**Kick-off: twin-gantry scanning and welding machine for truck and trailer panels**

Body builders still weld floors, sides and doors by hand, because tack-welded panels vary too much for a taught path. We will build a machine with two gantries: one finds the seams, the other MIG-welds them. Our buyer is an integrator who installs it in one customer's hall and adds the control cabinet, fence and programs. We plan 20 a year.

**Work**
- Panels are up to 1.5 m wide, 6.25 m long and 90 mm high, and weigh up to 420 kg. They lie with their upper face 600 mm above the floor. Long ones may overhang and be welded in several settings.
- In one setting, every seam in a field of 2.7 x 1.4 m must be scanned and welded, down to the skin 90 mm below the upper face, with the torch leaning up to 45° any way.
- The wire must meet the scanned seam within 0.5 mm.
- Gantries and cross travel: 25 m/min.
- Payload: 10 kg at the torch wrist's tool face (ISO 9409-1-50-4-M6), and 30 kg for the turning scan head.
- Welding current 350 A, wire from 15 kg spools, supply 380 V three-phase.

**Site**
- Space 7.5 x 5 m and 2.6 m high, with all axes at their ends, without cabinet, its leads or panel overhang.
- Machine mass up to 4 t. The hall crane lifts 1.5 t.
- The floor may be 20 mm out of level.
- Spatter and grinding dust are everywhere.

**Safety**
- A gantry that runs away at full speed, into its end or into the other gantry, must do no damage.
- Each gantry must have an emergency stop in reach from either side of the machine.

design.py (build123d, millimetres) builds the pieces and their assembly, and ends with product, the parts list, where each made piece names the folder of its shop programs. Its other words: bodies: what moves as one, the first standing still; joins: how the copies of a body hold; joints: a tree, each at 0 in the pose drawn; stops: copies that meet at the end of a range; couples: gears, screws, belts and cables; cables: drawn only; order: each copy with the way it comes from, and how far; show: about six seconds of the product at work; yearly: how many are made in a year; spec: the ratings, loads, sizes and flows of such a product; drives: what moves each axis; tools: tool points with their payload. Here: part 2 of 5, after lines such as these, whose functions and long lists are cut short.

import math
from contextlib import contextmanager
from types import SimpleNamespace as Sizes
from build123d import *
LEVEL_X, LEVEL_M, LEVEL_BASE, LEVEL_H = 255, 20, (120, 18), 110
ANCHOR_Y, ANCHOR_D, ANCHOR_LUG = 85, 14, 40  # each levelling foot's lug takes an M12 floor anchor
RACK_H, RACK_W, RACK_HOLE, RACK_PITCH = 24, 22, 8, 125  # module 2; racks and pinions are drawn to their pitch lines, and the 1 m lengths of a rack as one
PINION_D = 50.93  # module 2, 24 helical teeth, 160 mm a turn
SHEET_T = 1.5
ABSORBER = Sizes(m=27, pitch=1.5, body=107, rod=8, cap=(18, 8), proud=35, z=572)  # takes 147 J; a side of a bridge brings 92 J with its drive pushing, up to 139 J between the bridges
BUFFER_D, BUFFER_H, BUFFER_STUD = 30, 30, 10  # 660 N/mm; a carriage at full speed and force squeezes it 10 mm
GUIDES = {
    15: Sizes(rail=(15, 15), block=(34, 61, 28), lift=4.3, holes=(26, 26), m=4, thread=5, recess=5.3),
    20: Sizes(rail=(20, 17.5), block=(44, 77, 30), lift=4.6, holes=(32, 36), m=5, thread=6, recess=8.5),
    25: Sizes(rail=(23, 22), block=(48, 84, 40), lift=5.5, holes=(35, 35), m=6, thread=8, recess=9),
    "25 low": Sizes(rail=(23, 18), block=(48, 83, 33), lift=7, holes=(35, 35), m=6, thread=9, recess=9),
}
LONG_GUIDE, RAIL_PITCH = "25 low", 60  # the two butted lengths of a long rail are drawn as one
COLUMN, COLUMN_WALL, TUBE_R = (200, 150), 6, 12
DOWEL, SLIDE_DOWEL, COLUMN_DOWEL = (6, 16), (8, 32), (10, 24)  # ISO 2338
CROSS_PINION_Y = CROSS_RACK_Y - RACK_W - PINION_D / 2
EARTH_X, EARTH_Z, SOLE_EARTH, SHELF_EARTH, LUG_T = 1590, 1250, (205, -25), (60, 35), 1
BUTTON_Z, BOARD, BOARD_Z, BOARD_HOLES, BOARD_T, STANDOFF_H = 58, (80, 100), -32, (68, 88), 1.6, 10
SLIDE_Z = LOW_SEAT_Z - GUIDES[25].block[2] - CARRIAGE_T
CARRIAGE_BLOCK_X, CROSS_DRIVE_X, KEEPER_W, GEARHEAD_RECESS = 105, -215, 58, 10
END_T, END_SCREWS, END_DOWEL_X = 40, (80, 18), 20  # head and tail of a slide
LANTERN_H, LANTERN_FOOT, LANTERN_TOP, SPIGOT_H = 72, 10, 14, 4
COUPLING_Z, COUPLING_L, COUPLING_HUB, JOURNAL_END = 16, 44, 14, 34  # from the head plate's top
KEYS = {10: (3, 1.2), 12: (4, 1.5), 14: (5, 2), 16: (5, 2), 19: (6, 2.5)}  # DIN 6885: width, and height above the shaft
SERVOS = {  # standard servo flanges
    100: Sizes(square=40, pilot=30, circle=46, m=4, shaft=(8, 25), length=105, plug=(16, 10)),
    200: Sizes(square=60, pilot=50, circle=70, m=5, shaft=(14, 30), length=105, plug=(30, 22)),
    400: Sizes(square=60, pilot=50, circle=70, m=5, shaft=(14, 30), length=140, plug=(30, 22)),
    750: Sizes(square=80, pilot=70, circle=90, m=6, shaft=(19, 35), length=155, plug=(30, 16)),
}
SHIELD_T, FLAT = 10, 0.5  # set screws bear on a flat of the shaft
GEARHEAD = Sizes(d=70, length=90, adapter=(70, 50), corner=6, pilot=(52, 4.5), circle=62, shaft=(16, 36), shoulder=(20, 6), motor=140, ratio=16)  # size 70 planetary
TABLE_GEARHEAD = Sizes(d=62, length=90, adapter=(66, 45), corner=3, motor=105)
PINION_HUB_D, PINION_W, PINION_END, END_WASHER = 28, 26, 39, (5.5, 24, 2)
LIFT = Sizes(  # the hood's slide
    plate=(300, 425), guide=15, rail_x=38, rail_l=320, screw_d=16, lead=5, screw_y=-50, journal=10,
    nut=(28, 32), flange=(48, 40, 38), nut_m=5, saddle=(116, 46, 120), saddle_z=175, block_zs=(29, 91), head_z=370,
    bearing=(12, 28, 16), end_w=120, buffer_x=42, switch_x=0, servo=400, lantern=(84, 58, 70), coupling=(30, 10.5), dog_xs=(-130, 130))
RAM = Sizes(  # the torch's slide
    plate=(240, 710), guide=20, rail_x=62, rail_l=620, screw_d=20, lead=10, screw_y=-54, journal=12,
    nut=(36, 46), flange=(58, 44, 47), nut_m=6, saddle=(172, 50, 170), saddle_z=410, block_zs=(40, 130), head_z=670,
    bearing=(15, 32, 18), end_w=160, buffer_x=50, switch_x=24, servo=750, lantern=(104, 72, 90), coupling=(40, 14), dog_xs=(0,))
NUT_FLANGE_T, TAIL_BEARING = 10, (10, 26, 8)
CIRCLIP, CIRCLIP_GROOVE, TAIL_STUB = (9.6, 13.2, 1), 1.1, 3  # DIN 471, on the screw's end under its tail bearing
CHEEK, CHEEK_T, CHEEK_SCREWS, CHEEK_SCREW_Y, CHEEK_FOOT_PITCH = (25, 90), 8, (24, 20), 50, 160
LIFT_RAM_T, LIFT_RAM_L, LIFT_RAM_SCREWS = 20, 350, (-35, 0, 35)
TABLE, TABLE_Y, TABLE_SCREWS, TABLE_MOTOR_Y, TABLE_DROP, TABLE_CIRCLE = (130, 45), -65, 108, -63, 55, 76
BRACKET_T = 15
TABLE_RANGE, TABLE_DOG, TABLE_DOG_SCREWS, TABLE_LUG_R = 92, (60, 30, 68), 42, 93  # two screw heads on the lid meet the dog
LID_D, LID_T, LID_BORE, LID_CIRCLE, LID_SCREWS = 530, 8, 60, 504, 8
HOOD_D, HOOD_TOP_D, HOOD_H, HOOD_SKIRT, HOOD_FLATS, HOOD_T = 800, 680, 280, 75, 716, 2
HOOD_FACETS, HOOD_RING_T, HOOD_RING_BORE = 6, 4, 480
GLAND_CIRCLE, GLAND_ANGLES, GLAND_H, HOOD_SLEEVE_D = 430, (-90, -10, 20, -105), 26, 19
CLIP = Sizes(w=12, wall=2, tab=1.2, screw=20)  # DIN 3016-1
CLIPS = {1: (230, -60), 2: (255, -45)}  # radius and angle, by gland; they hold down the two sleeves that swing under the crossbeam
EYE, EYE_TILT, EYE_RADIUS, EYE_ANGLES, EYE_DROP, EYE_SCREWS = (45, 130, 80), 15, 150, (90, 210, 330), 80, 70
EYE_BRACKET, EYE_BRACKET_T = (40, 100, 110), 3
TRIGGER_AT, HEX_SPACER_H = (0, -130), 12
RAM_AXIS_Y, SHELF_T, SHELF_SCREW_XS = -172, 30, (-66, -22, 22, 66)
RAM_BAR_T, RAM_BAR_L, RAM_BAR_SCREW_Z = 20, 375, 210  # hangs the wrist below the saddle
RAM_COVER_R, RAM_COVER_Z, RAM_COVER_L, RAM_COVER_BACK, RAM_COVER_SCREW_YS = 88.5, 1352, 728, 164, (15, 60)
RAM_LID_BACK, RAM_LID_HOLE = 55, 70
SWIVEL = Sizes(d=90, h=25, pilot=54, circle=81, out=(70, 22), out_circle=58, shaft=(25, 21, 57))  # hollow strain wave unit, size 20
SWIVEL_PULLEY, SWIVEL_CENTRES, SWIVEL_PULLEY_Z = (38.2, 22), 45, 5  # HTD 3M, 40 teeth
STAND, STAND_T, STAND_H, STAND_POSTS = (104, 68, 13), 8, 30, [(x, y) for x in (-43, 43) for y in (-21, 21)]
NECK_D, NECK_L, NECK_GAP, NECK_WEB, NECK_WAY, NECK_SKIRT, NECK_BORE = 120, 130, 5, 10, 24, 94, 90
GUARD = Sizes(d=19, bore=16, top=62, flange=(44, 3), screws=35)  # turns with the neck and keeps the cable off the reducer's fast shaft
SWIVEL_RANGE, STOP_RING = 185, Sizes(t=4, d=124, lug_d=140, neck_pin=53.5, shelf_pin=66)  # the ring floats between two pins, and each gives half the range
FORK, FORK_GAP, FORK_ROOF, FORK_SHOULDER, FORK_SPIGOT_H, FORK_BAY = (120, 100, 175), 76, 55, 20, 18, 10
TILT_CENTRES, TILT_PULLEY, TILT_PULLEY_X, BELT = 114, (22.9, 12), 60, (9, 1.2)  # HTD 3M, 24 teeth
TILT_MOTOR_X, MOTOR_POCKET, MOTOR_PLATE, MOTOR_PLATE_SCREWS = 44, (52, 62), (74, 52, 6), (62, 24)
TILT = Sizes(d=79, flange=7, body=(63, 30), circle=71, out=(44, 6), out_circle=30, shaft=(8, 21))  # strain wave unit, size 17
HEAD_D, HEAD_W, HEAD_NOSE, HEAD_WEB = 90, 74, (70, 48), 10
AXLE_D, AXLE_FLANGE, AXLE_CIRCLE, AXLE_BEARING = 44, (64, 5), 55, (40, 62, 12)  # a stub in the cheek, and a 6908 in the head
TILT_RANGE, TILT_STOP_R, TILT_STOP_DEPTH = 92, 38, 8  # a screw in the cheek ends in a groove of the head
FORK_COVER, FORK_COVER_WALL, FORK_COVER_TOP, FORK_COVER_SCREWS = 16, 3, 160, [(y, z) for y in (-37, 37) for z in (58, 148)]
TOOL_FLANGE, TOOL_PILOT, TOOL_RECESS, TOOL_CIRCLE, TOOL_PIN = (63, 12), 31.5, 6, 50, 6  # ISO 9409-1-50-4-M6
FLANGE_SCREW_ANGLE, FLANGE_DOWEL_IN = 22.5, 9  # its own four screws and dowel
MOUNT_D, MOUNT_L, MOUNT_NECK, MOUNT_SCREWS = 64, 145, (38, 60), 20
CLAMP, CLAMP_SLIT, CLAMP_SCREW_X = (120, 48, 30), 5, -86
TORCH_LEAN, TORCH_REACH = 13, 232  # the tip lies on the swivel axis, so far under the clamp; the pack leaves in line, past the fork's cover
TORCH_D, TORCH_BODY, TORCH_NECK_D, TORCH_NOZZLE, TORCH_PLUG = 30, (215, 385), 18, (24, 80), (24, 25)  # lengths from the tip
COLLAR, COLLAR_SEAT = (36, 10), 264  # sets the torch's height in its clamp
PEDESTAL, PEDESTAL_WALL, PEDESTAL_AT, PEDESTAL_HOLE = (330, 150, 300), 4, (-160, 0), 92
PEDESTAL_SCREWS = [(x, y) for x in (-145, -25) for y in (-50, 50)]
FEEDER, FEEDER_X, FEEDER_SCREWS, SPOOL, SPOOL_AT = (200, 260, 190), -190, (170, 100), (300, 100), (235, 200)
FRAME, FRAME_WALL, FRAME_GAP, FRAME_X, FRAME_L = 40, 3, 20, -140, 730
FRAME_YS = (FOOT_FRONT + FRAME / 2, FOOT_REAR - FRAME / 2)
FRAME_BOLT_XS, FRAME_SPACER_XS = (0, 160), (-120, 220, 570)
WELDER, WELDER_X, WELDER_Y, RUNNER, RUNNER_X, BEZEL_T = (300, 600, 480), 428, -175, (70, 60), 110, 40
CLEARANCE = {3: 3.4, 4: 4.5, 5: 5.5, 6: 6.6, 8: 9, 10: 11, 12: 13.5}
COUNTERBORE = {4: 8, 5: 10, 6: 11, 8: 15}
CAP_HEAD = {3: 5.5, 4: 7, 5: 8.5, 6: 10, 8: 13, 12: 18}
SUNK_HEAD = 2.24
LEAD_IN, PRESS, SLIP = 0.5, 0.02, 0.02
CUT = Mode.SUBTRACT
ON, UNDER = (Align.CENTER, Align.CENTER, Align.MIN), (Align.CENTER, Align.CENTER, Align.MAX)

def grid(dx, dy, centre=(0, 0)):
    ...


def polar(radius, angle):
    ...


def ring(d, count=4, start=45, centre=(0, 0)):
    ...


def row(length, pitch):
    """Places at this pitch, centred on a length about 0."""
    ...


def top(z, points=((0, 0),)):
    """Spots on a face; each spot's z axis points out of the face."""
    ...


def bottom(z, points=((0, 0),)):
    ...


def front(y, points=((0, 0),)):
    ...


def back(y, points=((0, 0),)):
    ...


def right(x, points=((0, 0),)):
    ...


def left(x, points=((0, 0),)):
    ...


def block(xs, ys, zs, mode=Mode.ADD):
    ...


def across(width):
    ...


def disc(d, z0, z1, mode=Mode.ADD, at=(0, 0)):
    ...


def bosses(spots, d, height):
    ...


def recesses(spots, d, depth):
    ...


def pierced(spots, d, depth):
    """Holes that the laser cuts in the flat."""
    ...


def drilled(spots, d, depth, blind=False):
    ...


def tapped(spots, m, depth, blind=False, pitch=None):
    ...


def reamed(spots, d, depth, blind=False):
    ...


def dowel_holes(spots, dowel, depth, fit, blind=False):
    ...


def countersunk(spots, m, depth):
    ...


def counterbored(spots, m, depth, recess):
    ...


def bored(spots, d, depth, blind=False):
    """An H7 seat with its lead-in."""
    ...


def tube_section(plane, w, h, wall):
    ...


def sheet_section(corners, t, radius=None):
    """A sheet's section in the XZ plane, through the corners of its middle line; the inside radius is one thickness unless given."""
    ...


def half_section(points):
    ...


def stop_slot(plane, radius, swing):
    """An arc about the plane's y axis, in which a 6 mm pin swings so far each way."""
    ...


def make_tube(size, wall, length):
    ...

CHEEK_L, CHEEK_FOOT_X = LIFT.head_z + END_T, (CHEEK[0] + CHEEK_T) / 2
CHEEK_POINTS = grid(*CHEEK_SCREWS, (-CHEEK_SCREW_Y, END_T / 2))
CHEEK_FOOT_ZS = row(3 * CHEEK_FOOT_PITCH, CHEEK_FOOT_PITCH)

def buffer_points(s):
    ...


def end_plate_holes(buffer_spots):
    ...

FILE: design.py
def make_tail(s):
    with BuildPart() as tail:
        block(across(s.end_w), (s.screw_y - TAIL_BEARING[1] / 2 - 5, 0), (0, END_T))
        bored(top(END_T, [(0, s.screw_y)]), TAIL_BEARING[1] + SLIP, END_T)  # the bearing floats as screw and plate warm up
        end_plate_holes(top(END_T, buffer_points(s)))
        if s is LIFT:
            tapped(right(s.end_w / 2, CHEEK_POINTS) + left(-s.end_w / 2, CHEEK_POINTS), 4, 10, blind=True)
    return tail.part


def make_head(s):
    centre, (_, outer, width) = (0, s.screw_y), s.bearing
    with BuildPart() as head:
        block(across(s.end_w), (s.screw_y - s.lantern[0] / 2, 0), (0, END_T))
        drilled(top(END_T, [centre]), outer - 4, END_T)
        bored(top(END_T, [centre]), outer, width + SPIGOT_H, blind=True)
        tapped(top(END_T, ring(s.lantern[2], start=0, centre=centre)), 5, 12, blind=True)
        end_plate_holes(bottom(0, buffer_points(s)))
    return head.part


def make_lift_tail():
    return make_tail(LIFT)


def make_ram_tail():
    return make_tail(RAM)


def make_lift_head():
    return make_head(LIFT)


def make_ram_head():
    return make_head(RAM)


def saddle_points(s):
    return [point for x in (-s.rail_x, s.rail_x) for z in s.block_zs for point in grid(*GUIDES[s.guide].holes, (x, z))]


def saddle_faces(s):
    rear = -GUIDES[s.guide].block[2]
    return rear - s.saddle[1], rear


def nut_points(s, centre=(0, 0)):
    return ring(s.flange[2], centre=centre)  # DIN 69051 flange


def make_saddle(s):
    (w, t, h), (face, rear), centre = s.saddle, saddle_faces(s), (0, s.screw_y)
    with BuildPart() as saddle:
        block(across(w), (face, rear), (0, h))
        drilled(top(h, [centre]), s.screw_d + 4, h)
        bored(top(h, [centre]), s.nut[0], s.nut[1] + 2, blind=True)
        tapped(top(h, nut_points(s, centre)), s.nut_m, 12, blind=True)
        drilled(back(rear, saddle_points(s)), CLEARANCE[GUIDES[s.guide].m], t)
    return saddle.part


def make_lift_saddle():
    return make_saddle(LIFT)


def make_ram_saddle():
    return make_saddle(RAM)


def lantern_outline(s):
    """Radius and height, from the spigot's end up the outside."""
    flange, waist, spigot, c = s.lantern[0] / 2, s.lantern[1] / 2, s.bearing[1] / 2 - 0.02, LEAD_IN
    neck = LANTERN_H - LANTERN_TOP
    return [(spigot - c, -SPIGOT_H), (spigot, c - SPIGOT_H), (spigot, 0), (flange, 0), (flange, LANTERN_FOOT), (waist, LANTERN_FOOT), (waist, neck), (flange, neck), (flange, LANTERN_H)]


def lantern_bore(s):
    """From the motor's pilot down the inside."""
    pilot, room, way, c = SERVOS[s.servo].pilot / 2, s.coupling[0] / 2 + 3, s.bearing[1] / 2 - 2, LEAD_IN
    return [(pilot + c, LANTERN_H), (pilot, LANTERN_H - c), (pilot, LANTERN_H - SPIGOT_H), (room, LANTERN_H - SPIGOT_H), (room, LANTERN_FOOT), (way, LANTERN_FOOT), (way, -SPIGOT_H)]


LANTERN_WINDOW = (16, 42)  # for the key that tightens the coupling


def lantern_window(s):
    """The middle of its floor."""
    return s.coupling[1], s.coupling[0] / 5, COUPLING_Z + COUPLING_L / 2 - 2


def make_lantern(s):
    servo = SERVOS[s.servo]
    with BuildPart() as lantern:
        revolve(half_section(lantern_outline(s) + lantern_bore(s)), Axis.Z)
        with BuildSketch(Plane.XY.offset(LANTERN_H)):
            Circle(s.lantern[0])
            Rectangle(servo.square, servo.square, mode=CUT)
        extrude(amount=-LANTERN_TOP, mode=CUT)
        tapped(top(LANTERN_H, ring(servo.circle)), servo.m, LANTERN_TOP)
        drilled(top(LANTERN_FOOT, ring(s.lantern[2], start=0)), CLEARANCE[5], LANTERN_FOOT)
        with BuildSketch(Plane(lantern_window(s), x_dir=(0, 0, 1), z_dir=(0, 1, 0))):
            SlotOverall(*LANTERN_WINDOW[::-1])
        extrude(amount=s.lantern[1] / 2, mode=CUT)
    return lantern.part


def make_lift_lantern():
    return make_lantern(LIFT)


def make_ram_lantern():
    return make_lantern(RAM)


def make_cheek(way):
    """An angle with its corner on the z axis; the tail's end lies this way along it."""
    with BuildPart() as cheek:
        with BuildSketch():
            Rectangle(CHEEK[0], CHEEK_T, align=Align.MIN)
            Rectangle(CHEEK_T, CHEEK[1], align=Align.MIN)
        extrude(amount=CHEEK_L / 2, both=True)
        drilled(right(CHEEK_T, [(-y, way * (CHEEK_L / 2 - z)) for y, z in CHEEK_POINTS]), CLEARANCE[4], CHEEK_T)
        drilled(back(CHEEK_T, [(CHEEK_FOOT_X, z) for z in CHEEK_FOOT_ZS]), CLEARANCE[5], CHEEK_T)
    return cheek.part


def make_lift_cheek():
    return make_cheek(1)


def make_left_cheek():
    return make_cheek(-1)


# ================================================================ hood
LIFT_RAM_Y = saddle_faces(LIFT)[0] - LIFT_RAM_T / 2
LIFT_RAM_SPOTS = front(-LIFT_RAM_T / 2, [(x, z + LIFT_RAM_L - LIFT.saddle[2]) for x, z in saddle_points(LIFT)])
BRACKET_SPOTS = bottom(0, [(x, LIFT_RAM_Y - TABLE_Y) for x in LIFT_RAM_SCREWS])
LID_SPOTS = top(LID_T, ring(LID_CIRCLE, LID_SCREWS, 180 / LID_SCREWS))
GLAND_POINTS = [polar(GLAND_CIRCLE / 2, angle) for angle in GLAND_ANGLES]
CLIP_PLACES = {k: Rot(0, 0, angle) * Pos(radius, 0, LID_T) for k, (radius, angle) in CLIPS.items()}
CLIP_SPOTS = [place * Pos(-CLIP.screw, 0, 0) for place in CLIP_PLACES.values()]
EYE_PLACES = [Rot(0, 0, angle - 90) * Pos(-EYE[0] / 2, EYE_RADIUS, 0) for angle in EYE_ANGLES]
EYE_FOLD = [(-EYE_BRACKET[0], -EYE_BRACKET_T / 2), (-EYE_BRACKET_T / 2, -EYE_BRACKET_T / 2), (-EYE_BRACKET_T / 2, -EYE_BRACKET[2])]
EYE_FLANGE_SPOTS = bottom(-EYE_BRACKET_T, [(-24, y) for y in across(EYE_SCREWS)])
EYE_POSE = Pos(0, 0, -EYE_DROP) * Rot(-EYE_TILT, 0, 0)
EYE_SPOTS = left(0, [(y, 0) for y in across(EYE_SCREWS)])
EYE_LEG_SPOTS = [EYE_POSE * spot * Pos(0, 0, EYE_BRACKET_T) for spot in EYE_SPOTS]
TRIGGER_POINTS = grid(*BOARD_HOLES, TRIGGER_AT)
TABLE_DOG_POINTS = [(x, BRACKET_T / 2) for x in across(TABLE_DOG_SCREWS)]
TABLE_LUG_ANGLE = TABLE_RANGE + math.degrees(math.asin((TABLE_DOG[0] + CAP_HEAD[8]) / 2 / TABLE_LUG_R))
TABLE_LUGS = top(LID_T, [polar(TABLE_LUG_R, 90 + way * TABLE_LUG_ANGLE) for way in (1, -1)])


def make_lift_ram():
    with BuildPart() as ram:
        Box(LIFT.saddle[0], LIFT_RAM_T, LIFT_RAM_L, align=ON)
        drilled(LIFT_RAM_SPOTS, CLEARANCE[4], LIFT_RAM_T)
        tapped(bottom(0, [(x, 0) for x in LIFT_RAM_SCREWS]), 6, 18, blind=True)
    return ram.part


def make_table_bracket():
    with BuildPart() as bracket:
        with BuildSketch():
            RectangleRounded(TABLE[0], TABLE[0], 4)
            with Locations((0, TABLE_MOTOR_Y)):
                Circle(TABLE_GEARHEAD.d / 2 + 2, mode=CUT)
                Rectangle(TABLE_GEARHEAD.d + 4, TABLE[0], align=(Align.CENTER, Align.MAX), mode=CUT)
        extrude(amount=BRACKET_T)
        countersunk(BRACKET_SPOTS, 6, BRACKET_T)
        tapped(bottom(0, grid(TABLE_SCREWS, TABLE_SCREWS)), 6, BRACKET_T)
        tapped(back(TABLE[0] / 2, TABLE_DOG_POINTS), 6, 18, blind=True)
    return bracket.part


def make_table_dog():
    w, t, h = TABLE_DOG
    with BuildPart() as dog:
        block(across(w), (0, t), (BRACKET_T - h, BRACKET_T))
        drilled(back(t, TABLE_DOG_POINTS), CLEARANCE[6], t)
    return dog.part


def make_hood_lid():
    with BuildPart() as lid:
        with BuildSketch():
            Circle(LID_D / 2)
            Circle(LID_BORE / 2, mode=CUT)
        extrude(amount=LID_T)
        drilled(top(LID_T, ring(TABLE_CIRCLE, 6)), CLEARANCE[6], LID_T)
        drilled(LID_SPOTS, CLEARANCE[4], LID_T)
        tapped(top(LID_T, GLAND_POINTS), 20, LID_T, pitch=1.5)
        tapped(CLIP_SPOTS, 5, LID_T)
        tapped([place * spot * Pos(0, 0, -EYE_BRACKET_T) for place in EYE_PLACES for spot in EYE_FLANGE_SPOTS], 5, LID_T)
        tapped(top(LID_T, TRIGGER_POINTS), 3, LID_T)
        tapped(TABLE_LUGS, 8, LID_T)
    return lid.part


def make_sensor_bracket():
    with BuildPart() as bracket:
        extrude(sheet_section(EYE_FOLD, EYE_BRACKET_T), EYE_BRACKET[1] / 2, both=True)
        pierced(EYE_FLANGE_SPOTS + EYE_LEG_SPOTS, CLEARANCE[5], EYE_BRACKET_T)
    return bracket.part


# The hood's sheets meet at their inner faces and are welded from outside.
HOOD_R, HOOD_TOP_R, HOOD_FLAT = HOOD_D / 2 - HOOD_T, HOOD_TOP_D / 2 - HOOD_T, HOOD_FLATS / 2 - HOOD_T
CONE_TOP = HOOD_H - HOOD_RING_T - 0.6
CONE_SLOPE = (HOOD_R - HOOD_TOP_R) / (CONE_TOP - HOOD_SKIRT)
FACET_HALF = math.sqrt(HOOD_R**2 - HOOD_FLAT**2)
HOOD_SECTOR = 360 // HOOD_FACETS
CORNER_ANGLE = HOOD_SECTOR / 2 - math.degrees(math.acos(HOOD_FLAT / HOOD_R))


def make_hood_facet():
    arch = [(y, HOOD_SKIRT + (HOOD_R - math.hypot(y, HOOD_FLAT)) / CONE_SLOPE) for y in (FACET_HALF * k / 6 for k in range(-6, 7))]
    with BuildPart() as facet:
        with BuildSketch(Plane.YZ):
            with BuildLine():
                Spline(*arch)
                Polyline(arch[-1], (FACET_HALF, 0), (-FACET_HALF, 0), arch[0])
            make_face()
        extrude(amount=HOOD_T, dir=(1, 0, 0))
    return facet.part


def make_hood_corner():
    with BuildPart() as corner:
        block((0, HOOD_T), across(2 * polar(HOOD_R, CORNER_ANGLE)[1]), (0, HOOD_SKIRT))
    return corner.part


def make_hood_cone():
    """A sixth of the cone, from the top of one arch to the top of the next."""
    with BuildPart() as room:
        revolve(half_section([(0, HOOD_SKIRT), (HOOD_R, HOOD_SKIRT), (HOOD_TOP_R, CONE_TOP), (0, CONE_TOP)]), Axis.Z, HOOD_SECTOR)
        with BuildSketch():
            RegularPolygon(HOOD_FLAT, HOOD_FACETS, major_radius=False, rotation=HOOD_SECTOR / 2)
        extrude(amount=HOOD_H, mode=Mode.INTERSECT)
    with BuildPart() as cone:
        thicken(room.faces().filter_by(GeomType.CONE), HOOD_T)
    return cone.part


def make_hood_ring():
    with BuildPart() as hoop:
        with BuildSketch():
            Circle(HOOD_TOP_D / 2)
            Circle(HOOD_RING_BORE / 2, mode=CUT)
        extrude(amount=-HOOD_RING_T)
        tapped([spot * Pos(0, 0, -LID_T) for spot in LID_SPOTS], 4, HOOD_RING_T)
    return hoop.part


# ================================================================ ram and wrist (x = y = 0 on the swivel axis)
SHELF_Z = SLIDE_Z + RAM.saddle_z + RAM.saddle[2] - RAM_BAR_L
SHELF_BACK = saddle_faces(RAM)[0] - RAM_BAR_T - RAM_AXIS_Y
RAM_BAR_SPOTS = front(SHELF_BACK, [(x, z + RAM_BAR_L - RAM.saddle[2]) for x, z in saddle_points(RAM)])
SHELF_SPOTS = back(SHELF_BACK + RAM_BAR_T, [(x, SHELF_T / 2) for x in SHELF_SCREW_XS])
BAR_SIDE_POINTS = [(SHELF_BACK + RAM_BAR_T / 2, RAM_BAR_SCREW_Z)]
SHELF_SIDE_POINTS = [(y, SHELF_T / 2) for y in RAM_COVER_SCREW_YS]
STAND_POINTS = [(x, y - SWIVEL_CENTRES) for x, y in STAND_POSTS]
SHELF_PIN, NECK_PIN = [(0, -STOP_RING.shelf_pin)], [(0, STOP_RING.neck_pin)]


def nose_outline(radius, rear):
    with BuildSketch() as outline:
        with BuildLine():
            ThreePointArc((-radius, 0), (0, -radius), (radius, 0))
            Polyline((radius, 0), (radius, rear), (-radius, rear), (-radius, 0))
        make_face()
    return outline.sketch


def make_ram_bar():
    with BuildPart() as bar:
        block(across(2 * RAM_COVER_R), (SHELF_BACK, SHELF_BACK + RAM_BAR_T), (0, RAM_BAR_L))
        drilled(RAM_BAR_SPOTS, CLEARANCE[5], RAM_BAR_T)
        countersunk(SHELF_SPOTS, 8, RAM_BAR_T)
        tapped(right(RAM_COVER_R, BAR_SIDE_POINTS) + left(-RAM_COVER_R, BAR_SIDE_POINTS), 5, 10, blind=True)
    return bar.part


def make_swivel_shelf():
    with BuildPart() as shelf:
        extrude(nose_outline(RAM_COVER_R, SHELF_BACK), SHELF_T)
        drilled(bottom(0), SWIVEL.shaft[0] + 7, SHELF_T)
        bored(bottom(0), SWIVEL.pilot, SPIGOT_H + 1, blind=True)
        tapped(bottom(0, ring(SWIVEL.circle, 6, 0)), 4, 13, blind=True)
        dowel_holes(bottom(0, SHELF_PIN), DOWEL, DOWEL[1] - 2, -PRESS, blind=True)
        tapped(top(SHELF_T, STAND_POINTS), 5, 14, blind=True)
        tapped(top(SHELF_T, [SHELF_EARTH]), 6, 14, blind=True)
        tapped(back(SHELF_BACK, [(x, SHELF_T / 2) for x in SHELF_SCREW_XS]), 8, 18, blind=True)
        tapped(right(RAM_COVER_R, SHELF_SIDE_POINTS) + left(-RAM_COVER_R, SHELF_SIDE_POINTS), 5, 10, blind=True)
    return shelf.part


def make_swivel_motor_plate():
    servo, (w, depth, corner) = SERVOS[200], STAND
    with BuildPart() as plate:
        with BuildSketch() as outline:
            Rectangle(w, depth)
            chamfer(outline.vertices().group_by(Axis.Y)[0], corner)
        extrude(amount=STAND_T)
        bored(top(STAND_T), servo.pilot, STAND_T)
        tapped(top(STAND_T, ring(servo.circle)), servo.m, STAND_T)
        drilled(top(STAND_T, STAND_POSTS), 7, STAND_T)  # wide, to tension the belt
    return plate.part


def make_stand_post():
    with BuildPart() as post:
        disc(10, 0, STAND_H)
        disc(6, 0, STAND_H, CUT)
    return post.part


RAM_COVER_POINTS = [(y, z + SHELF_Z - RAM_COVER_Z) for y, z in SHELF_SIDE_POINTS + BAR_SIDE_POINTS]
RAM_COVER_SPOTS = right(RAM_COVER_R + SHEET_T, RAM_COVER_POINTS) + left(-RAM_COVER_R - SHEET_T, RAM_COVER_POINTS)


def make_ram_cover():
    with BuildPart() as cover:
        extrude(nose_outline(RAM_COVER_R + SHEET_T, RAM_COVER_BACK), RAM_COVER_L)
        extrude(nose_outline(RAM_COVER_R, RAM_COVER_BACK), RAM_COVER_L, mode=CUT)
        pierced(RAM_COVER_SPOTS, CLEARANCE[5], SHEET_T)
    return cover.part


def make_ram_cover_lid():
    with BuildPart() as lid:
        extrude(nose_outline(RAM_COVER_R - 0.1, RAM_LID_BACK), -SHEET_T)
        disc(RAM_LID_HOLE, -SHEET_T, 0, CUT)
    return lid.part


NECK_SEAT = NECK_L + NECK_GAP - SWIVEL.h - SWIVEL.out[1]
NECK_OUTLINE = [(FORK[1] / 2, 0), (NECK_D / 2, 5), (NECK_D / 2, NECK_L - LEAD_IN), (NECK_D / 2 - LEAD_IN, NECK_L)]
NECK_TOP_BORE = [(NECK_SKIRT / 2, NECK_L), (NECK_SKIRT / 2, NECK_SEAT + 3), (SWIVEL.out[0] / 2 + LEAD_IN, NECK_SEAT + 3), (SWIVEL.out[0] / 2, NECK_SEAT + 3 - LEAD_IN), (SWIVEL.out[0] / 2, NECK_SEAT), (NECK_WAY / 2, NECK_SEAT)]
NECK_LOW_BORE = [(NECK_BORE / 2 + LEAD_IN, 0), (NECK_BORE / 2, LEAD_IN), (NECK_BORE / 2, NECK_SEAT - NECK_WEB), (NECK_WAY / 2, NECK_SEAT - NECK_WEB)]
NECK_SCREW_Z, GUARD_POINTS = 12, ring(GUARD.screws, 2, 90)


def radial_spots(d, z):
    return [Rot(0, 0, 90 * k) * spot for k in range(4) for spot in right(d / 2, [(0, z)])]


def make_wrist_neck():
    with BuildPart() as neck:
        revolve(half_section(NECK_OUTLINE + NECK_TOP_BORE + NECK_LOW_BORE[::-1]), Axis.Z)
        drilled(top(NECK_SEAT, ring(SWIVEL.out_circle, 6, 0)), CLEARANCE[5], NECK_WEB)
        countersunk(radial_spots(NECK_D, NECK_SCREW_Z), 5, (NECK_D - NECK_BORE) / 2 + 1)
        tapped(top(NECK_SEAT, GUARD_POINTS), 4, NECK_WEB)
        dowel_holes(top(NECK_L, NECK_PIN), DOWEL, DOWEL[1] - 2, -PRESS, blind=True)
    return neck.part


def make_guard_tube():
    """Its origin lies under the neck's web."""
    (flange_d, flange_t), length = GUARD.flange, GUARD.top + NECK_GAP + NECK_L - NECK_SEAT + NECK_WEB
    with BuildPart() as guard:
        disc(flange_d, -flange_t, 0)
        disc(NECK_WAY - 0.4, 0, NECK_WEB - 2)
        chamfer(guard.edges().sort_by(Axis.Z)[-1], 1)
        disc(GUARD.d, 0, length)
        disc(GUARD.bore, -flange_t, length, CUT)
        fillet([edge for edge in guard.edges().filter_by(GeomType.CIRCLE) if abs(edge.radius - GUARD.bore / 2) < 0.01], 1)
        recesses(top(0, GUARD_POINTS), CLEARANCE[4], flange_t)
    return guard.part


def make_stop_ring():
    s, swing = STOP_RING, SWIVEL_RANGE / 2
    notch = swing + math.degrees(math.asin(DOWEL[0] / 2 / s.shelf_pin))
    with BuildPart() as hoop:
        with BuildSketch():
            Circle(s.lug_d / 2)
            Polygon((0, 0), *[polar(s.lug_d, k * notch / 2 - 90) for k in range(-2, 3)], align=None, mode=CUT)
            Circle(s.d / 2)
            Circle((SWIVEL.d + 0.5) / 2, mode=CUT)
        extrude(amount=s.t)
        extrude(stop_slot(Plane.XY, s.neck_pin, swing), s.t, dir=(0, 0, 1), mode=CUT)
    return hoop.part


BAY_X, BAY_W, BAY_D, POCKET_Z, POCKET_R = FORK[0] / 2 - FORK_BAY, 40, TILT.d + 4, TILT_CENTRES + 5, 10
TILT_SPOTS = ring(TILT.circle, 6, 0)
FORK_SPIGOT_D = NECK_BORE - 0.1  # slides into the neck
FORK_CHEEK, TILT_STOP_SPOT = (FORK[0] - FORK_GAP) / 2, left(-FORK[0] / 2, [(0, TILT_STOP_R)])


def fork_outline(h):
    with BuildSketch(Plane.YZ) as outline:
        Rectangle(FORK[1], h, align=(Align.CENTER, Align.MIN))
        Circle(FORK[1] / 2)
    return outline.sketch


def make_wrist_fork():
    """Its origin lies where the tilt axis crosses the swivel axis."""
    w, depth, h = FORK
    with BuildPart() as fork:
        extrude(fork_outline(h), w / 2, both=True)
        with BuildSketch(Plane.XZ.offset(-depth / 2)):
            with Locations((0, FORK_ROOF)):
                RectangleRounded(FORK_GAP, depth + FORK_ROOF, POCKET_R, align=(Align.CENTER, Align.MAX))
        extrude(amount=depth, mode=CUT)
        disc(FORK_SPIGOT_D, h, h + FORK_SPIGOT_H)
        with BuildSketch(Plane.YZ.offset(w / 2)):
            Circle(BAY_D / 2)
            with Locations((0, TILT_CENTRES / 2)):
                SlotCenterToCenter(TILT_CENTRES, BAY_W, rotation=90)
        extrude(amount=-FORK_BAY, mode=CUT)
        with BuildSketch(Plane.YZ.offset(-w / 2)):
            with Locations((0, POCKET_Z)):
                RectangleRounded(*MOTOR_POCKET, POCKET_R)
        extrude(amount=w, mode=CUT)
        with BuildSketch(Plane.YZ.offset(TILT_MOTOR_X)):
            with Locations((0, TILT_CENTRES)):
                RectangleRounded(MOTOR_PLATE[0] + 1, MOTOR_PLATE[1] + 3, POCKET_R)
        extrude(amount=w, mode=CUT)
        bored(right(BAY_X), TILT.body[0], BAY_X - FORK_GAP / 2)
        tapped(right(BAY_X, TILT_SPOTS), 4, BAY_X - FORK_GAP / 2)
        tapped(right(TILT_MOTOR_X, grid(*MOTOR_PLATE_SCREWS, (0, TILT_CENTRES))), 4, 12, blind=True)
        bored(left(-w / 2), AXLE_D, FORK_CHEEK)
        tapped(left(-w / 2, ring(AXLE_CIRCLE)), 4, 13, blind=True)
        tapped(TILT_STOP_SPOT, 6, FORK_CHEEK)
        tapped(right(w / 2, FORK_COVER_SCREWS) + left(-w / 2, FORK_COVER_SCREWS), 4, 10, blind=True)
        drilled(top(h + FORK_SPIGOT_H), 20, h + FORK_SPIGOT_H - POCKET_Z - MOTOR_POCKET[1] / 2)
        tapped(radial_spots(NECK_BORE, h + NECK_SCREW_Z), 5, 12, blind=True)
    return fork.part


def make_tilt_motor_plate():
    servo, (w, h, t) = SERVOS[100], MOTOR_PLATE
    with BuildPart() as plate:
        with BuildSketch():
            RectangleRounded(w, h, POCKET_R)
        extrude(amount=t)
        bored(top(t), servo.pilot, t)
        tapped(top(t, ring(servo.circle)), servo.m, t)
        drilled(top(t, grid(*MOTOR_PLATE_SCREWS)), 5.2, t)  # wide, to tension the belt
    return plate.part


def make_fork_cover():
    depth, wall = FORK[1], FORK_COVER_WALL
    with BuildPart() as cover:
        for inset, mode in ((0, Mode.ADD), (wall, CUT)):
            with BuildSketch(Plane.YZ):
                with Locations((0, (FORK_COVER_TOP - depth / 2) / 2)):
                    RectangleRounded(depth - 2 * inset, FORK_COVER_TOP + depth / 2 - 2 * inset, FORK_SHOULDER - inset)
                with Locations((0, 0)):
                    Rectangle(depth, depth, align=(Align.CENTER, Align.MAX), mode=CUT)
                Circle(depth / 2 - inset)
            shell = extrude(amount=FORK_COVER - inset, mode=Mode.PRIVATE)
            add(shell.fillet(12 - inset, shell.faces().sort_by(Axis.X)[-1].edges()), mode=mode)
        bosses(right(0, FORK_COVER_SCREWS), 17, 8)
        for y, z in FORK_COVER_SCREWS[::2]:
            block((0, 8), (y, math.copysign(depth / 2 - wall / 2, y)), (z - 8.5, z + 8.5))
        bosses(right(8, FORK_COVER_SCREWS), 12, 5.2)
        recesses(right(FORK_COVER, FORK_COVER_SCREWS), CLEARANCE[4], FORK_COVER)
        recesses(right(FORK_COVER, FORK_COVER_SCREWS), COUNTERBORE[4], FORK_COVER - 8)
    return cover.part


TILT_OUT_X = BAY_X - TILT.body[1] - TILT.out[1]
FLANGE_SCREW_POINTS, TOOL_PIN_POINT, FLANGE_DOWEL_POINT = ring(TOOL_CIRCLE, start=FLANGE_SCREW_ANGLE), [(TOOL_CIRCLE / 2, 0)], [(-TOOL_CIRCLE / 2, 0)]

def tilt_stop_slot():
    return stop_slot(Plane.YZ.offset(-HEAD_W / 2), TILT_STOP_R, TILT_RANGE)


def make_tilt_head():
    (nose_w, nose_z), half = HEAD_NOSE, HEAD_W / 2
    y, z = polar(HEAD_D / 2, math.degrees(math.acos(HEAD_D / 2 / math.hypot(nose_w / 2, nose_z)) - math.atan2(nose_z, nose_w / 2)))  # where the flanks leave the round
    with BuildPart() as head:
        with BuildSketch(Plane.YZ):
            with BuildLine():
                ThreePointArc((-y, z), (0, HEAD_D / 2), (y, z))
                Polyline((y, z), (nose_w / 2, -nose_z), (-nose_w / 2, -nose_z), (-y, z))
            make_face()
        extrude(amount=half, both=True)
        drilled(right(half), TILT.body[0] + 3, half - TILT_OUT_X - 3, blind=True)
        bored(right(TILT_OUT_X + 3), TILT.out[0], 3, blind=True)
        drilled(left(-half), AXLE_BEARING[1] - 5, half + TILT_OUT_X - HEAD_WEB, blind=True)
        bored(left(-half), AXLE_BEARING[1] - PRESS, AXLE_BEARING[2], blind=True)
        extrude(tilt_stop_slot(), TILT_STOP_DEPTH, dir=(1, 0, 0), mode=CUT)
        drilled(right(TILT_OUT_X, ring(TILT.out_circle, 6, 0)), CLEARANCE[5], HEAD_WEB)
        bored(bottom(-nose_z), TOOL_PILOT, SPIGOT_H + 1, blind=True)
        tapped(bottom(-nose_z, FLANGE_SCREW_POINTS), 4, 10, blind=True)
        dowel_holes(bottom(-nose_z, FLANGE_DOWEL_POINT), DOWEL, FLANGE_DOWEL_IN + 2, -PRESS, blind=True)
    return head.part


AXLE_L, AXLE_R, JOURNAL_R = (FORK[0] - HEAD_W) / 2 + AXLE_BEARING[2], AXLE_D / 2 - SLIP, (AXLE_BEARING[0] - SLIP) / 2  # both slip in: the bearing floats, and its load stands still on the stub
AXLE_OUTLINE = [(AXLE_FLANGE[0] / 2, -AXLE_FLANGE[1]), (AXLE_FLANGE[0] / 2, 0), (AXLE_R, 0), (AXLE_R, FORK_CHEEK - 1), (AXLE_R - 1, FORK_CHEEK), (JOURNAL_R, FORK_CHEEK), (JOURNAL_R, AXLE_L - 1), (JOURNAL_R - 1, AXLE_L)]
AXLE_SPOTS = bottom(-AXLE_FLANGE[1], ring(AXLE_CIRCLE))


def make_tilt_axle():
    with BuildPart() as axle:
        revolve(half_section([(0, -AXLE_FLANGE[1]), *AXLE_OUTLINE, (0, AXLE_L)]), Axis.Z)
        drilled(AXLE_SPOTS, CLEARANCE[4], AXLE_FLANGE[1])
        tapped(bottom(-AXLE_FLANGE[1]), 10, 16, blind=True)  # for a puller
    return axle.part


FLANGE_OUTLINE = [(TOOL_FLANGE[0] / 2, -TOOL_FLANGE[1]), (TOOL_FLANGE[0] / 2, 0), (TOOL_PILOT / 2 - 0.02, 0), (TOOL_PILOT / 2 - 0.02, SPIGOT_H - LEAD_IN), (TOOL_PILOT / 2 - 0.02 - LEAD_IN, SPIGOT_H)]
FLANGE_WAY, FLANGE_RECESS = 22, 4.5
FLANGE_BORE = [(r, z - TOOL_FLANGE[1]) for r, z in ((TOOL_PILOT / 2 + LEAD_IN, 0), (TOOL_PILOT / 2, LEAD_IN), (TOOL_PILOT / 2, TOOL_RECESS), (FLANGE_WAY / 2, TOOL_RECESS))]


def make_tool_flange():
    t = TOOL_FLANGE[1]
    with BuildPart() as flange:
        revolve(half_section([*FLANGE_OUTLINE, (FLANGE_WAY / 2, SPIGOT_H), *FLANGE_BORE[::-1]]), Axis.Z)
        tapped(bottom(-t, ring(TOOL_CIRCLE)), 6, t)
        reamed(bottom(-t, TOOL_PIN_POINT), TOOL_PIN, t)
        counterbored(bottom(-t, FLANGE_SCREW_POINTS), 4, t, FLANGE_RECESS)
        dowel_holes(bottom(-t, FLANGE_DOWEL_POINT), DOWEL, t, SLIP)
    return flange.part


CLAMP_SPOTS = bottom(0, [(x, 0) for x in across(MOUNT_SCREWS)])
CLAMP_SCREW = front(-CLAMP[1] / 2, [(CLAMP_SCREW_X, CLAMP[2] / 2)])
TORCH_POSE = Pos(0, 0, -TORCH_REACH) * Rot(0, -TORCH_LEAN, 0)
COLLAR_SPOT, SPOT_FACE = TORCH_POSE * Pos(0, 0, COLLAR_SEAT), 12
SLIT_X = round(COLLAR_SPOT.position.X)


def make_torch_clamp():
    length, w, h = CLAMP
    jaw = (w - CLAMP_SLIT) / 2
    with BuildPart() as clamp:
        with BuildSketch():
            with Locations((w / 2, 0)):
                RectangleRounded(length, w, 3, align=(Align.MAX, Align.CENTER))
            with Locations((SLIT_X, 0)):
                Rectangle(length, CLAMP_SLIT, align=(Align.MAX, Align.CENTER), mode=CUT)
        extrude(amount=h)
        drilled([COLLAR_SPOT * Pos(0, 0, SPOT_FACE)], COLLAR[0] + 2, SPOT_FACE, blind=True)
        bored([COLLAR_SPOT], TORCH_D, h + 1)
        drilled(CLAMP_SPOTS, CLEARANCE[5], h)
        drilled(CLAMP_SCREW, CLEARANCE[5], jaw)
        tapped(back(w / 2, [(CLAMP_SCREW_X, h / 2)]), 5, jaw)
    return clamp.part


PEDESTAL_POINTS = [(x - PEDESTAL_AT[0], y - PEDESTAL_AT[1]) for x, y in PEDESTAL_SCREWS]


def make_feeder_pedestal():
    (length, w, h), t = PEDESTAL, PEDESTAL_WALL
    with BuildPart() as pedestal:
        extrude(tube_section(Plane.YZ, w, h, t), length / 2, both=True)
        drilled(bottom(-h / 2, [(CROSS_DRIVE_X - PEDESTAL_AT[0], CROSS_PINION_Y - PEDESTAL_AT[1])]), PEDESTAL_HOLE, t)
        drilled(bottom(-h / 2, PEDESTAL_POINTS), CLEARANCE[6], t)
        drilled(top(h / 2, PEDESTAL_POINTS), 14, t)  # for the driver
        drilled(top(h / 2, grid(*FEEDER_SCREWS, (FEEDER_X - PEDESTAL_AT[0], 0))), CLEARANCE[6], t)
    return pedestal.part


# ================================================================ platform
FRAME_MID = FRAME_X + FRAME_L / 2
RUNNER_XS = (WELDER_X - RUNNER_X, WELDER_X + RUNNER_X)
FRAME_SIDE_L = FRAME_YS[1] - FRAME_YS[0] - FRAME


def make_platform_rail(way, bolt_xs, access_xs):
    """Its screws sit inside the tube and clamp one wall, the upper (way = 1) or the lower."""
    bolts, (near, far) = [(x - FRAME_MID, 0) for x in bolt_xs], (top, bottom)[::way]
    with BuildPart() as rail:
        extrude(tube_section(Plane.YZ, FRAME, FRAME, FRAME_WALL), FRAME_L / 2, both=True)
        drilled(near(way * FRAME / 2, bolts), CLEARANCE[8], FRAME_WALL)
        drilled(far(-way * FRAME / 2, bolts), 16, FRAME_WALL)
        drilled(top(FRAME / 2, [(x - FRAME_MID, 0) for x in access_xs]), 16, FRAME)
    return rail.part


def make_lower_platform_rail():
    return make_platform_rail(-1, FRAME_BOLT_XS, RUNNER_XS)


def make_upper_platform_rail():
    return make_platform_rail(1, RUNNER_XS, FRAME_BOLT_XS)


def make_platform_side():
    return make_tube(FRAME, FRAME_WALL, FRAME_SIDE_L)


def make_platform_spacer():
    return make_tube(FRAME, FRAME_WALL, FRAME_GAP)


# ================================================================ boards
def make_board():
    with BuildPart() as board:
        with BuildSketch():
            Rectangle(*BOARD)
            with Locations(*grid(*BOARD_HOLES)):
                Circle(3.2 / 2, mode=CUT)
        extrude(amount=BOARD_T)
    return board.part


def make_junction_board():
    return make_board()


def make_trigger_board():
    return make_board()


# ================================================================ bought: fasteners
def hex_socket(z, across_flats, depth):
    with BuildSketch(Plane.XY.offset(z)) as socket:
        RegularPolygon(across_flats / 2, 6, major_radius=False)
    extrude(socket.sketch, -depth, mode=CUT)


def hexagon(across_flats, z0, z1):
    with BuildSketch(Plane.XY.offset(z0)) as outline:
        RegularPolygon(across_flats / 2, 6, major_radius=False)
    extrude(outline.sketch, z1 - z0)


def make_cap_screw(m, length):
    with BuildPart() as screw:
        disc(m, -length, 0)
        disc(CAP_HEAD[m], 0, m)
        hex_socket(m, {3: 2.5, 4: 3, 5: 4, 6: 5, 8: 6, 12: 10}[m], 0.55 * m)
    return screw.part


def make_sunk_screw(m, length):
    head = SUNK_HEAD * m / 2
    with BuildPart() as screw:
        revolve(half_section([(0, 0), (head, 0), (m / 2, m / 2 - head), (m / 2, -length), (0, -length)]), Axis.Z)
        hex_socket(0, {5: 3, 6: 4, 8: 5}[m], 0.4 * m)
    return screw.part


def make_button_screw(m, length):
    head = {4: 7.6, 5: 9.5, 6: 10.5}[m] / 2
    with BuildPart() as screw:
        revolve(half_section([(0, -length), (m / 2, -length), (m / 2, 0), (head, 0), (0.9 * head, 0.22 * m), (0.4 * m, 0.55 * m), (0, 0.55 * m)]), Axis.Z)
        hex_socket(0.55 * m, {4: 2.5, 5: 3, 6: 4}[m], 0.33 * m)
    return screw.part


def make_set_screw(m, length):
    with BuildPart() as screw:
        disc(m, -length, 0)
        hex_socket(0, m / 2, 0.45 * m)
    return screw.part


def make_nut(m, across_flats, h):
    with BuildPart() as nut:
        hexagon(across_flats, 0, h)
        disc(m, 0, h, CUT)
    return nut.part


def make_nylon_nut(m, across_flats, h, height):
    with BuildPart() as nut:
        hexagon(across_flats, 0, h)
        disc(0.94 * across_flats, h, height)
        disc(m, 0, height, CUT)
    return nut.part


def make_dowel(d, length):
    with BuildPart() as dowel:
        disc(d, 0, length)
        chamfer(dowel.edges().filter_by(GeomType.CIRCLE), d / 10)
    return dowel.part


LUG_L, LUG_Z = 26, 3.5


def make_earth_lug():
    with BuildPart() as lug:
        disc(12, 0, LUG_T)
        block((0, LUG_L), across(5), (0, LUG_T))
        bosses(right(LUG_L / 2, [(0, LUG_Z)]), 6, LUG_L / 2)
        disc(6.4, 0, LUG_T, CUT)
    return lug.part


def make_ring(bore, outer, width):
    with BuildPart() as hoop:
        disc(outer, 0, width)
        disc(bore, 0, width, CUT)
    return hoop.part


def make_circlip(bore, outer, width):
    """Drawn without its eyes"""
    with BuildPart() as clip:
        disc(outer, 0, width)
        disc(bore, 0, width, CUT)
        block((0, outer), across(2 * width), (0, width), CUT)
    return clip.part


def make_inner_ring(bore, outer, width):
    with BuildPart() as hoop:
        disc(bore + 0.32 * (outer - bore), 0, width)
        disc(outer, 0.3 * width - 0.02, 0.7 * width + 0.02, CUT)  # raceway
        disc(bore + 0.22 * (outer - bore), 0, width)
        disc(bore, 0, width, CUT)
    return hoop.part


def make_outer_ring(bore, outer, width):
    with BuildPart() as hoop:
        disc(outer, 0, width)
        disc(bore + 0.32 * (outer - bore) + 0.2, 0, width, CUT)
        disc(outer, 0.3 * width, 0.7 * width)
        disc(bore + 0.22 * (outer - bore) + 0.04, 0, width, CUT)
    return hoop.part


def make_hex_spacer():
    with BuildPart() as spacer:
        hexagon(5.5, 0, HEX_SPACER_H)
        disc(3, -6, 0)
        recesses(top(HEX_SPACER_H), 3, 7)
    return spacer.part


def make_levelling_foot():
    d, h = LEVEL_BASE
    with BuildPart() as foot:
        revolve(half_section([(0, 0), (d / 2, 0), (d / 2, h / 2), (d / 5, h), (LEVEL_M / 2, h), (LEVEL_M / 2, LEVEL_H - 12), (0, LEVEL_H - 12)]), Axis.Z)
        hexagon(13, LEVEL_H - 12, LEVEL_H)
        with BuildSketch():
            SlotCenterPoint((0, ANCHOR_Y / 2), (0, ANCHOR_Y), ANCHOR_LUG)
        extrude(amount=h / 2)
        disc(ANCHOR_D, 0, h, CUT, (0, ANCHOR_Y))
    return foot.part


def make_buffer():
    with BuildPart() as buffer:
        disc(BUFFER_D, 0, BUFFER_H)
        fillet(buffer.edges().sort_by(Axis.Z)[-1], 2)
        disc(8, -BUFFER_STUD, 0)
    return buffer.part


def make_shock_absorber():
    """Drawn as one piece, though its plunger gives 25 mm"""
    a = ABSORBER
    with BuildPart() as absorber:
        disc(a.m, -a.body, 0)
        disc(a.rod, 0, a.proud)
        disc(a.cap[0], a.proud - a.cap[1], a.proud)
    return absorber.part


def make_grommet(hole, bore, outer, wall=COLUMN_WALL):
    lip = min(4, (outer - bore) / 5)
    with BuildPart() as grommet:
        revolve(half_section([(bore / 2, lip), (outer / 2 - lip, lip), (outer / 2, 0), (hole / 2, 0), (hole / 2, -wall),
                              (hole / 2 + 1.5, -wall), (hole / 2 - 2, -wall - lip), (bore / 2, -wall - lip)]), Axis.Z)
    return grommet.part


def make_cable_gland():
    with BuildPart() as gland:
        disc(20, -LID_T, 0)
        hexagon(24, 0, 18)
        disc(21, 18, GLAND_H)
        disc(8.4, -LID_T, GLAND_H, CUT)
    return gland.part


CLIP_Z = HOOD_SLEEVE_D / 2 + CLIP.wall


def make_cable_clip():
    with BuildPart() as clip:
        block((-CLIP.screw, 0), across(CLIP.w), (0, CLIP.tab))
        disc(CLIP.w, 0, CLIP.tab, at=(-CLIP.screw, 0))
        bosses(back(-CLIP.w / 2, [(0, CLIP_Z)]), 2 * CLIP_Z - CLIP.tab, CLIP.w)
        recesses(back(CLIP.w / 2, [(0, CLIP_Z)]), HOOD_SLEEVE_D, CLIP.w)
        disc(CLEARANCE[5], 0, CLIP.tab, CUT, (-CLIP.screw, 0))
    return clip.part


# ================================================================ bought: guides, racks and ball screws
def rail_section(size, play=0):
    w, h = GUIDES[size].rail[0] / 2 + play, GUIDES[size].rail[1]
    edge = [(w, 0), (w, 0.3 * h), (w - 0.12 * h, 0.42 * h), (w - 0.12 * h, 0.62 * h), (w, 0.74 * h), (w, h + play)]
    return half_section(edge + [(-x, z) for x, z in edge[::-1]])


def rail_spots(size, length):
    return top(GUIDES[size].rail[1] - GUIDES[size].recess, [(0, y) for y in row(length, RAIL_PITCH)])


def make_rail(size, length):
    guide, spots = GUIDES[size], rail_spots(size, length)
    with BuildPart() as rail:
        extrude(rail_section(size), length / 2, both=True)
        recesses(spots, CLEARANCE[guide.m], guide.rail[1])
        recesses([spot * Pos(0, 0, guide.recess) for spot in spots], CAP_HEAD[guide.m] + 1, guide.recess)
    return rail.part


def block_spots(size):
    return top(GUIDES[size].block[2], grid(*GUIDES[size].holes))


def make_block(size):
    guide = GUIDES[size]
    w, length, h = guide.block
    with BuildPart() as runner:
        block(across(w), across(0.72 * length), (guide.lift, h))
        block(across(w - 1), across(length), (guide.lift, h - 1))  # end caps with wipers
        extrude(rail_section(size, 0.05), length, both=True, mode=CUT)
        recesses(block_spots(size), guide.m, guide.thread)
    return runner.part


RACK_RECESS = 7


def rack_spots(length):
    return top(RACK_H - RACK_RECESS, [(RACK_HOLE, y) for y in row(length, RACK_PITCH)])


def make_rack(length):
    with BuildPart() as rack:
        block((0, RACK_W), across(length), (0, RACK_H))
        recesses(rack_spots(length), 7, RACK_H)  # wide, to set the backlash
        recesses([spot * Pos(0, 0, RACK_RECESS) for spot in rack_spots(length)], COUNTERBORE[6], RACK_RECESS)
    return rack.part


SHAFT_END_SPOT = bottom(-GEARHEAD.shaft[1])


def key(d, zs, way=1, mode=Mode.ADD):
    """A key on a shaft's x side, or its way in a hub."""
    w, proud = KEYS[d]
    block((0, way * (d / 2 + proud + 0.3 * (mode is CUT))), across(w), zs, mode)


def make_pinion():
    """Keyed, and clamped against the shaft's shoulder by a washer and a screw in the shaft's end."""
    with BuildPart() as pinion:
        disc(PINION_D - 0.2, -PINION_END, PINION_W - PINION_END)
        disc(PINION_HUB_D, -PINION_END, -GEARHEAD.shoulder[1])
        disc(GEARHEAD.shaft[0], -PINION_END, 0, CUT)
        key(GEARHEAD.shaft[0], (-PINION_END, 0), mode=CUT)
        recesses(bottom(-PINION_END), END_WASHER[1] + 1, END_WASHER[2])
    return pinion.part


TAIL_BEARING_Z = END_T - TAIL_BEARING[2] - 6
CIRCLIP_Z = TAIL_BEARING_Z - CIRCLIP_GROOVE
LOCK_NUT_H, KEY_L = 8, 12
KEY_Z = JOURNAL_END - KEY_L - 3


def fixed_bearing_z(s):
    return s.head_z + END_T - SPIGOT_H - s.bearing[2]


def key_section(s):
    """From the keyseat's floor to the key's top, and its width."""
    w, proud = KEYS[s.journal]
    return (w - proud - s.journal / 2, -proud - s.journal / 2), across(w)


def make_ball_screw(s):
    lock, head_top = fixed_bearing_z(s) + s.bearing[2] + LOCK_NUT_H + 2, s.head_z + END_T
    with BuildPart() as screw:
        disc(CIRCLIP[0], CIRCLIP_Z, TAIL_BEARING_Z)
        disc(TAIL_BEARING[0], TAIL_BEARING_Z - TAIL_STUB, CIRCLIP_Z)
        disc(TAIL_BEARING[0], TAIL_BEARING_Z, END_T)
        disc(TAIL_BEARING[0] + 4, TAIL_BEARING_Z + TAIL_BEARING[2], END_T)
        disc(s.screw_d, END_T, fixed_bearing_z(s))
        disc(s.bearing[0], END_T, lock)
        disc(s.journal, lock, head_top + JOURNAL_END)
        block(*key_section(s), (head_top + KEY_Z, head_top + KEY_Z + KEY_L), CUT)
    return screw.part


def make_key(s):
    with BuildPart() as bar:
        block(*key_section(s), (0, KEY_L))
    return bar.part


def make_lock_nut(s):
    return make_nut(s.bearing[0], s.bearing[0] + 5, LOCK_NUT_H)


def make_ball_nut(s):
    with BuildPart() as nut:
        with BuildSketch():
            Circle(s.flange[0] / 2)
            Rectangle(s.flange[0], s.flange[1], mode=Mode.INTERSECT)
        extrude(amount=NUT_FLANGE_T)
        disc(s.nut[0] - 0.02, -s.nut[1], 0)
        disc(s.screw_d + 0.1, -s.nut[1], NUT_FLANGE_T, CUT)
        recesses(top(NUT_FLANGE_T, nut_points(s)), CLEARANCE[s.nut_m], NUT_FLANGE_T)
    return nut.part


COUPLING_SLIT, COUPLING_SEAT = 1, 4


def coupling_spots(s, y=COUPLING_SEAT):
    """The clamp screw of each hub."""
    return back(y, [(s.coupling[1], z) for z in (COUPLING_HUB / 2, COUPLING_L - COUPLING_HUB / 2)])


def make_coupling(s):
    d, parting = s.coupling[0], JOURNAL_END - COUPLING_Z + 1
    with BuildPart() as coupling:
        disc(d, 0, COUPLING_L)
        with BuildSketch(Plane.XZ):
            with Locations(*[(d / 2, COUPLING_L / 2 + z) for z in (-4, 0, 4)]):
                Rectangle(4, 1.5)  # the bellows' folds
        revolve(axis=Axis.Z, mode=CUT)
        for bore, zs, hub in ((s.journal, (0, parting), (0, COUPLING_HUB)), (SERVOS[s.servo].shaft[0], (parting, COUPLING_L), (COUPLING_L, COUPLING_L - COUPLING_HUB))):
            disc(bore, *zs, CUT)
            key(bore, zs, -1, CUT)
            block((0, d), across(COUPLING_SLIT), hub, CUT)
            block((0, d), across(d), [hub[1] + z for z in across(COUPLING_SLIT)], CUT)
        recesses(coupling_spots(s, d), CAP_HEAD[4] + 0.4, d - COUPLING_SEAT)
        recesses(coupling_spots(s), CLEARANCE[4], COUPLING_SEAT)
        recesses(coupling_spots(s, 0), 4, d)
    return coupling.part


# ================================================================ bought: motors and gearing (z = 0 on the mounting face, shaft down)
def motor_case(servo, z0, z1):
    """Stator housing with reliefs for the flange screws, encoder cap and the socket of its hybrid cable."""
    half, (plug_w, plug_out) = servo.square / 2, servo.plug
    with BuildSketch(Plane.XY.offset(z0)) as outline:
        RectangleRounded(servo.square, servo.square, 3)
        with Locations(*ring(servo.circle + 4)):
            Circle(servo.m + 3, mode=CUT)
    extrude(outline.sketch, z1 - z0)
    block(across(plug_w), (-half - plug_out, 0), (z1 - 0.7 * servo.square, z1 - 2))
    disc(0.62 * servo.square, z0 + 8, z1 - 0.5 * servo.square, CUT)
    disc(servo.shaft[0] + 0.1, z0, z1 - 8, CUT)


def flat(d, z0, z1):
    block((d / 2 - FLAT, d), across(d), (z0, z1), CUT)


def motor_rotor(servo, z0, z1):
    disc(0.6 * servo.square, z0 + 10, z1 - 0.5 * servo.square - 2)
    disc(servo.shaft[0], z0, z1 - 10)


def make_servo(watts):
    with BuildPart() as case:
        motor_case(SERVOS[watts], SHIELD_T, SERVOS[watts].length)
    return case.part


def make_servo_shield(watts):
    servo = SERVOS[watts]
    with BuildPart() as shield:
        with BuildSketch():
            RectangleRounded(servo.square, servo.square, 3)
        extrude(amount=SHIELD_T)
        disc(servo.pilot - 0.02, -3, 0)
        disc(servo.shaft[0] + 0.1, -3, SHIELD_T, CUT)
        recesses(top(SHIELD_T, ring(servo.circle)), CLEARANCE[servo.m], SHIELD_T)
    return shield.part


def make_servo_rotor(watts):
    servo = SERVOS[watts]
    with BuildPart() as rotor:
        motor_rotor(servo, SHIELD_T, servo.length)
        disc(servo.shaft[0], -servo.shaft[1], SHIELD_T)
        if watts < 400:
            flat(servo.shaft[0], -servo.shaft[1], -6)
        else:
            key(servo.shaft[0], (2 - servo.shaft[1], -8))
    return rotor.part


def motor_z(g):
    return g.length + g.adapter[1]


def make_gearhead(g):
    with BuildPart() as barrel:
        disc(g.d, 0, g.length)
        disc(g.d - 12, 15, g.length, CUT)
        if g is GEARHEAD:
            disc(g.pilot[0] - 0.02, -g.pilot[1], 0)
            recesses(bottom(0, ring(g.circle)), 5, 12)
        disc(GEARHEAD.shoulder[0] + 0.1, -GEARHEAD.pilot[1], 15, CUT)
    return barrel.part


def make_gearhead_adapter(g):
    with BuildPart() as adapter:
        with BuildSketch(Plane.XY.offset(g.length)) as outline:
            Rectangle(g.adapter[0], g.adapter[0])
            chamfer(outline.vertices(), g.corner)
            Circle(18, mode=CUT)
        extrude(amount=g.adapter[1])
    return adapter.part


def make_geared_motor(g):
    with BuildPart() as case:
        motor_case(SERVOS[400], motor_z(g), motor_z(g) + g.motor)
    return case.part


def make_geared_rotor(g, end):
    with BuildPart() as rotor:
        motor_rotor(SERVOS[400], motor_z(g), motor_z(g) + g.motor)
        disc(SERVOS[400].shaft[0], end, motor_z(g))
        disc(30, g.length + 5, motor_z(g) - 15)  # the gearhead's clamping hub
    return rotor.part


CARRIER_TOP = GEARHEAD.length - 10


def make_gearhead_shaft():
    d, length = GEARHEAD.shaft
    with BuildPart() as shaft:
        disc(d, -length, 0)
        disc(GEARHEAD.shoulder[0], -GEARHEAD.shoulder[1], 16)
        disc(GEARHEAD.d - 14, 15.1, CARRIER_TOP)  # planet carrier
        key(d, (3 - length, -GEARHEAD.shoulder[1] - 2))
        recesses(SHAFT_END_SPOT, 5, 12)
    return shaft.part


TABLE_GEAR = (109, -30, -10)


def make_table_housing():
    size, h = TABLE
    with BuildPart() as housing:
        with BuildSketch():
            RectangleRounded(size, size, 6)
            with Locations((0, TABLE_MOTOR_Y)):
                Circle(35)
        extrude(amount=-h)
        disc(TABLE_GEAR[0] + 1, TABLE_GEAR[1] - 0.1, TABLE_GEAR[2] + 0.1, CUT)
        disc(90, -h, TABLE_GEAR[2], CUT)
        disc(50, -h, 0, CUT)
        disc(15, TABLE_GEAR[1] - 0.1, 0, CUT, (0, TABLE_MOTOR_Y))
        recesses(top(0, grid(TABLE_SCREWS, TABLE_SCREWS)), CLEARANCE[6], h)
    return housing.part


def make_table_ring():
    with BuildPart() as hoop:
        disc(*TABLE_GEAR)
        disc(89.9, -TABLE_DROP, TABLE_GEAR[1])
        disc(100, -TABLE_DROP, -TABLE[1] - 1)
        disc(LID_BORE - 0.4, -TABLE_DROP - SPIGOT_H, -TABLE_DROP)
        disc(50, -TABLE_DROP - SPIGOT_H, 0, CUT)
        recesses(bottom(-TABLE_DROP, ring(TABLE_CIRCLE, 6)), 6, 15)
    return hoop.part


def make_swivel_reducer():
    """Flexspline flange with the outer ring of its crossed-roller bearing and lip seal."""
    with BuildPart() as case:
        disc(SWIVEL.d, -SWIVEL.h, 0)
        disc(SWIVEL.pilot - 0.02, 0, SPIGOT_H)
        disc(SWIVEL.out[0] - 4, -SWIVEL.h, -5, CUT)
        disc(SWIVEL.out[0] + 1, -17, -9, CUT)
        disc(SWIVEL.shaft[0] + 0.1, -5, SPIGOT_H, CUT)
        recesses(top(0, ring(SWIVEL.circle, 6, 0)), CLEARANCE[4], SWIVEL.h)
    return case.part


SWIVEL_OUT_Z = -SWIVEL.h - SWIVEL.out[1]


def make_swivel_output():
    with BuildPart() as spline:
        disc(SWIVEL.out[0] - 0.02, SWIVEL_OUT_Z, -SWIVEL.h - 0.5)
        disc(SWIVEL.out[0] - 4.1, SWIVEL_OUT_Z, -5.5)
        disc(SWIVEL.out[0] + 0.9, -16.95, -9.05)
        disc(50.2, SWIVEL_OUT_Z + 14, 0, CUT)
        disc(SWIVEL.shaft[0] + 0.1, SWIVEL_OUT_Z, 0, CUT)
        recesses(bottom(SWIVEL_OUT_Z, ring(SWIVEL.out_circle, 6, 0)), 5, 12)
    return spline.part


def make_swivel_generator():
    with BuildPart() as generator:
        disc(SWIVEL.shaft[0], SWIVEL_OUT_Z + 1, SWIVEL.shaft[2])
        disc(50, SWIVEL_OUT_Z + 14.1, SWIVEL_OUT_Z + 26)
        disc(SWIVEL.shaft[1], SWIVEL_OUT_Z, SWIVEL.shaft[2], CUT)
    return generator.part


def make_tilt_reducer():
    """Circular spline with the outer ring of its crossed-roller bearing; the input points up."""
    d, length = TILT.body
    with BuildPart() as case:
        disc(TILT.d, 0, TILT.flange)
        disc(d - 0.02, -length, 0)
        disc(TILT.out[0] + 0.1, -length, 0, CUT)
        disc(TILT.out[0] + 10, 4 - length, 12 - length, CUT)
        disc(TILT.shaft[0] + 0.1, 0, TILT.flange, CUT)
        recesses(top(TILT.flange, ring(TILT.circle, 6, 30)), CLEARANCE[4], TILT.flange)
    return case.part


TILT_OUT_Z = -TILT.body[1] - TILT.out[1]
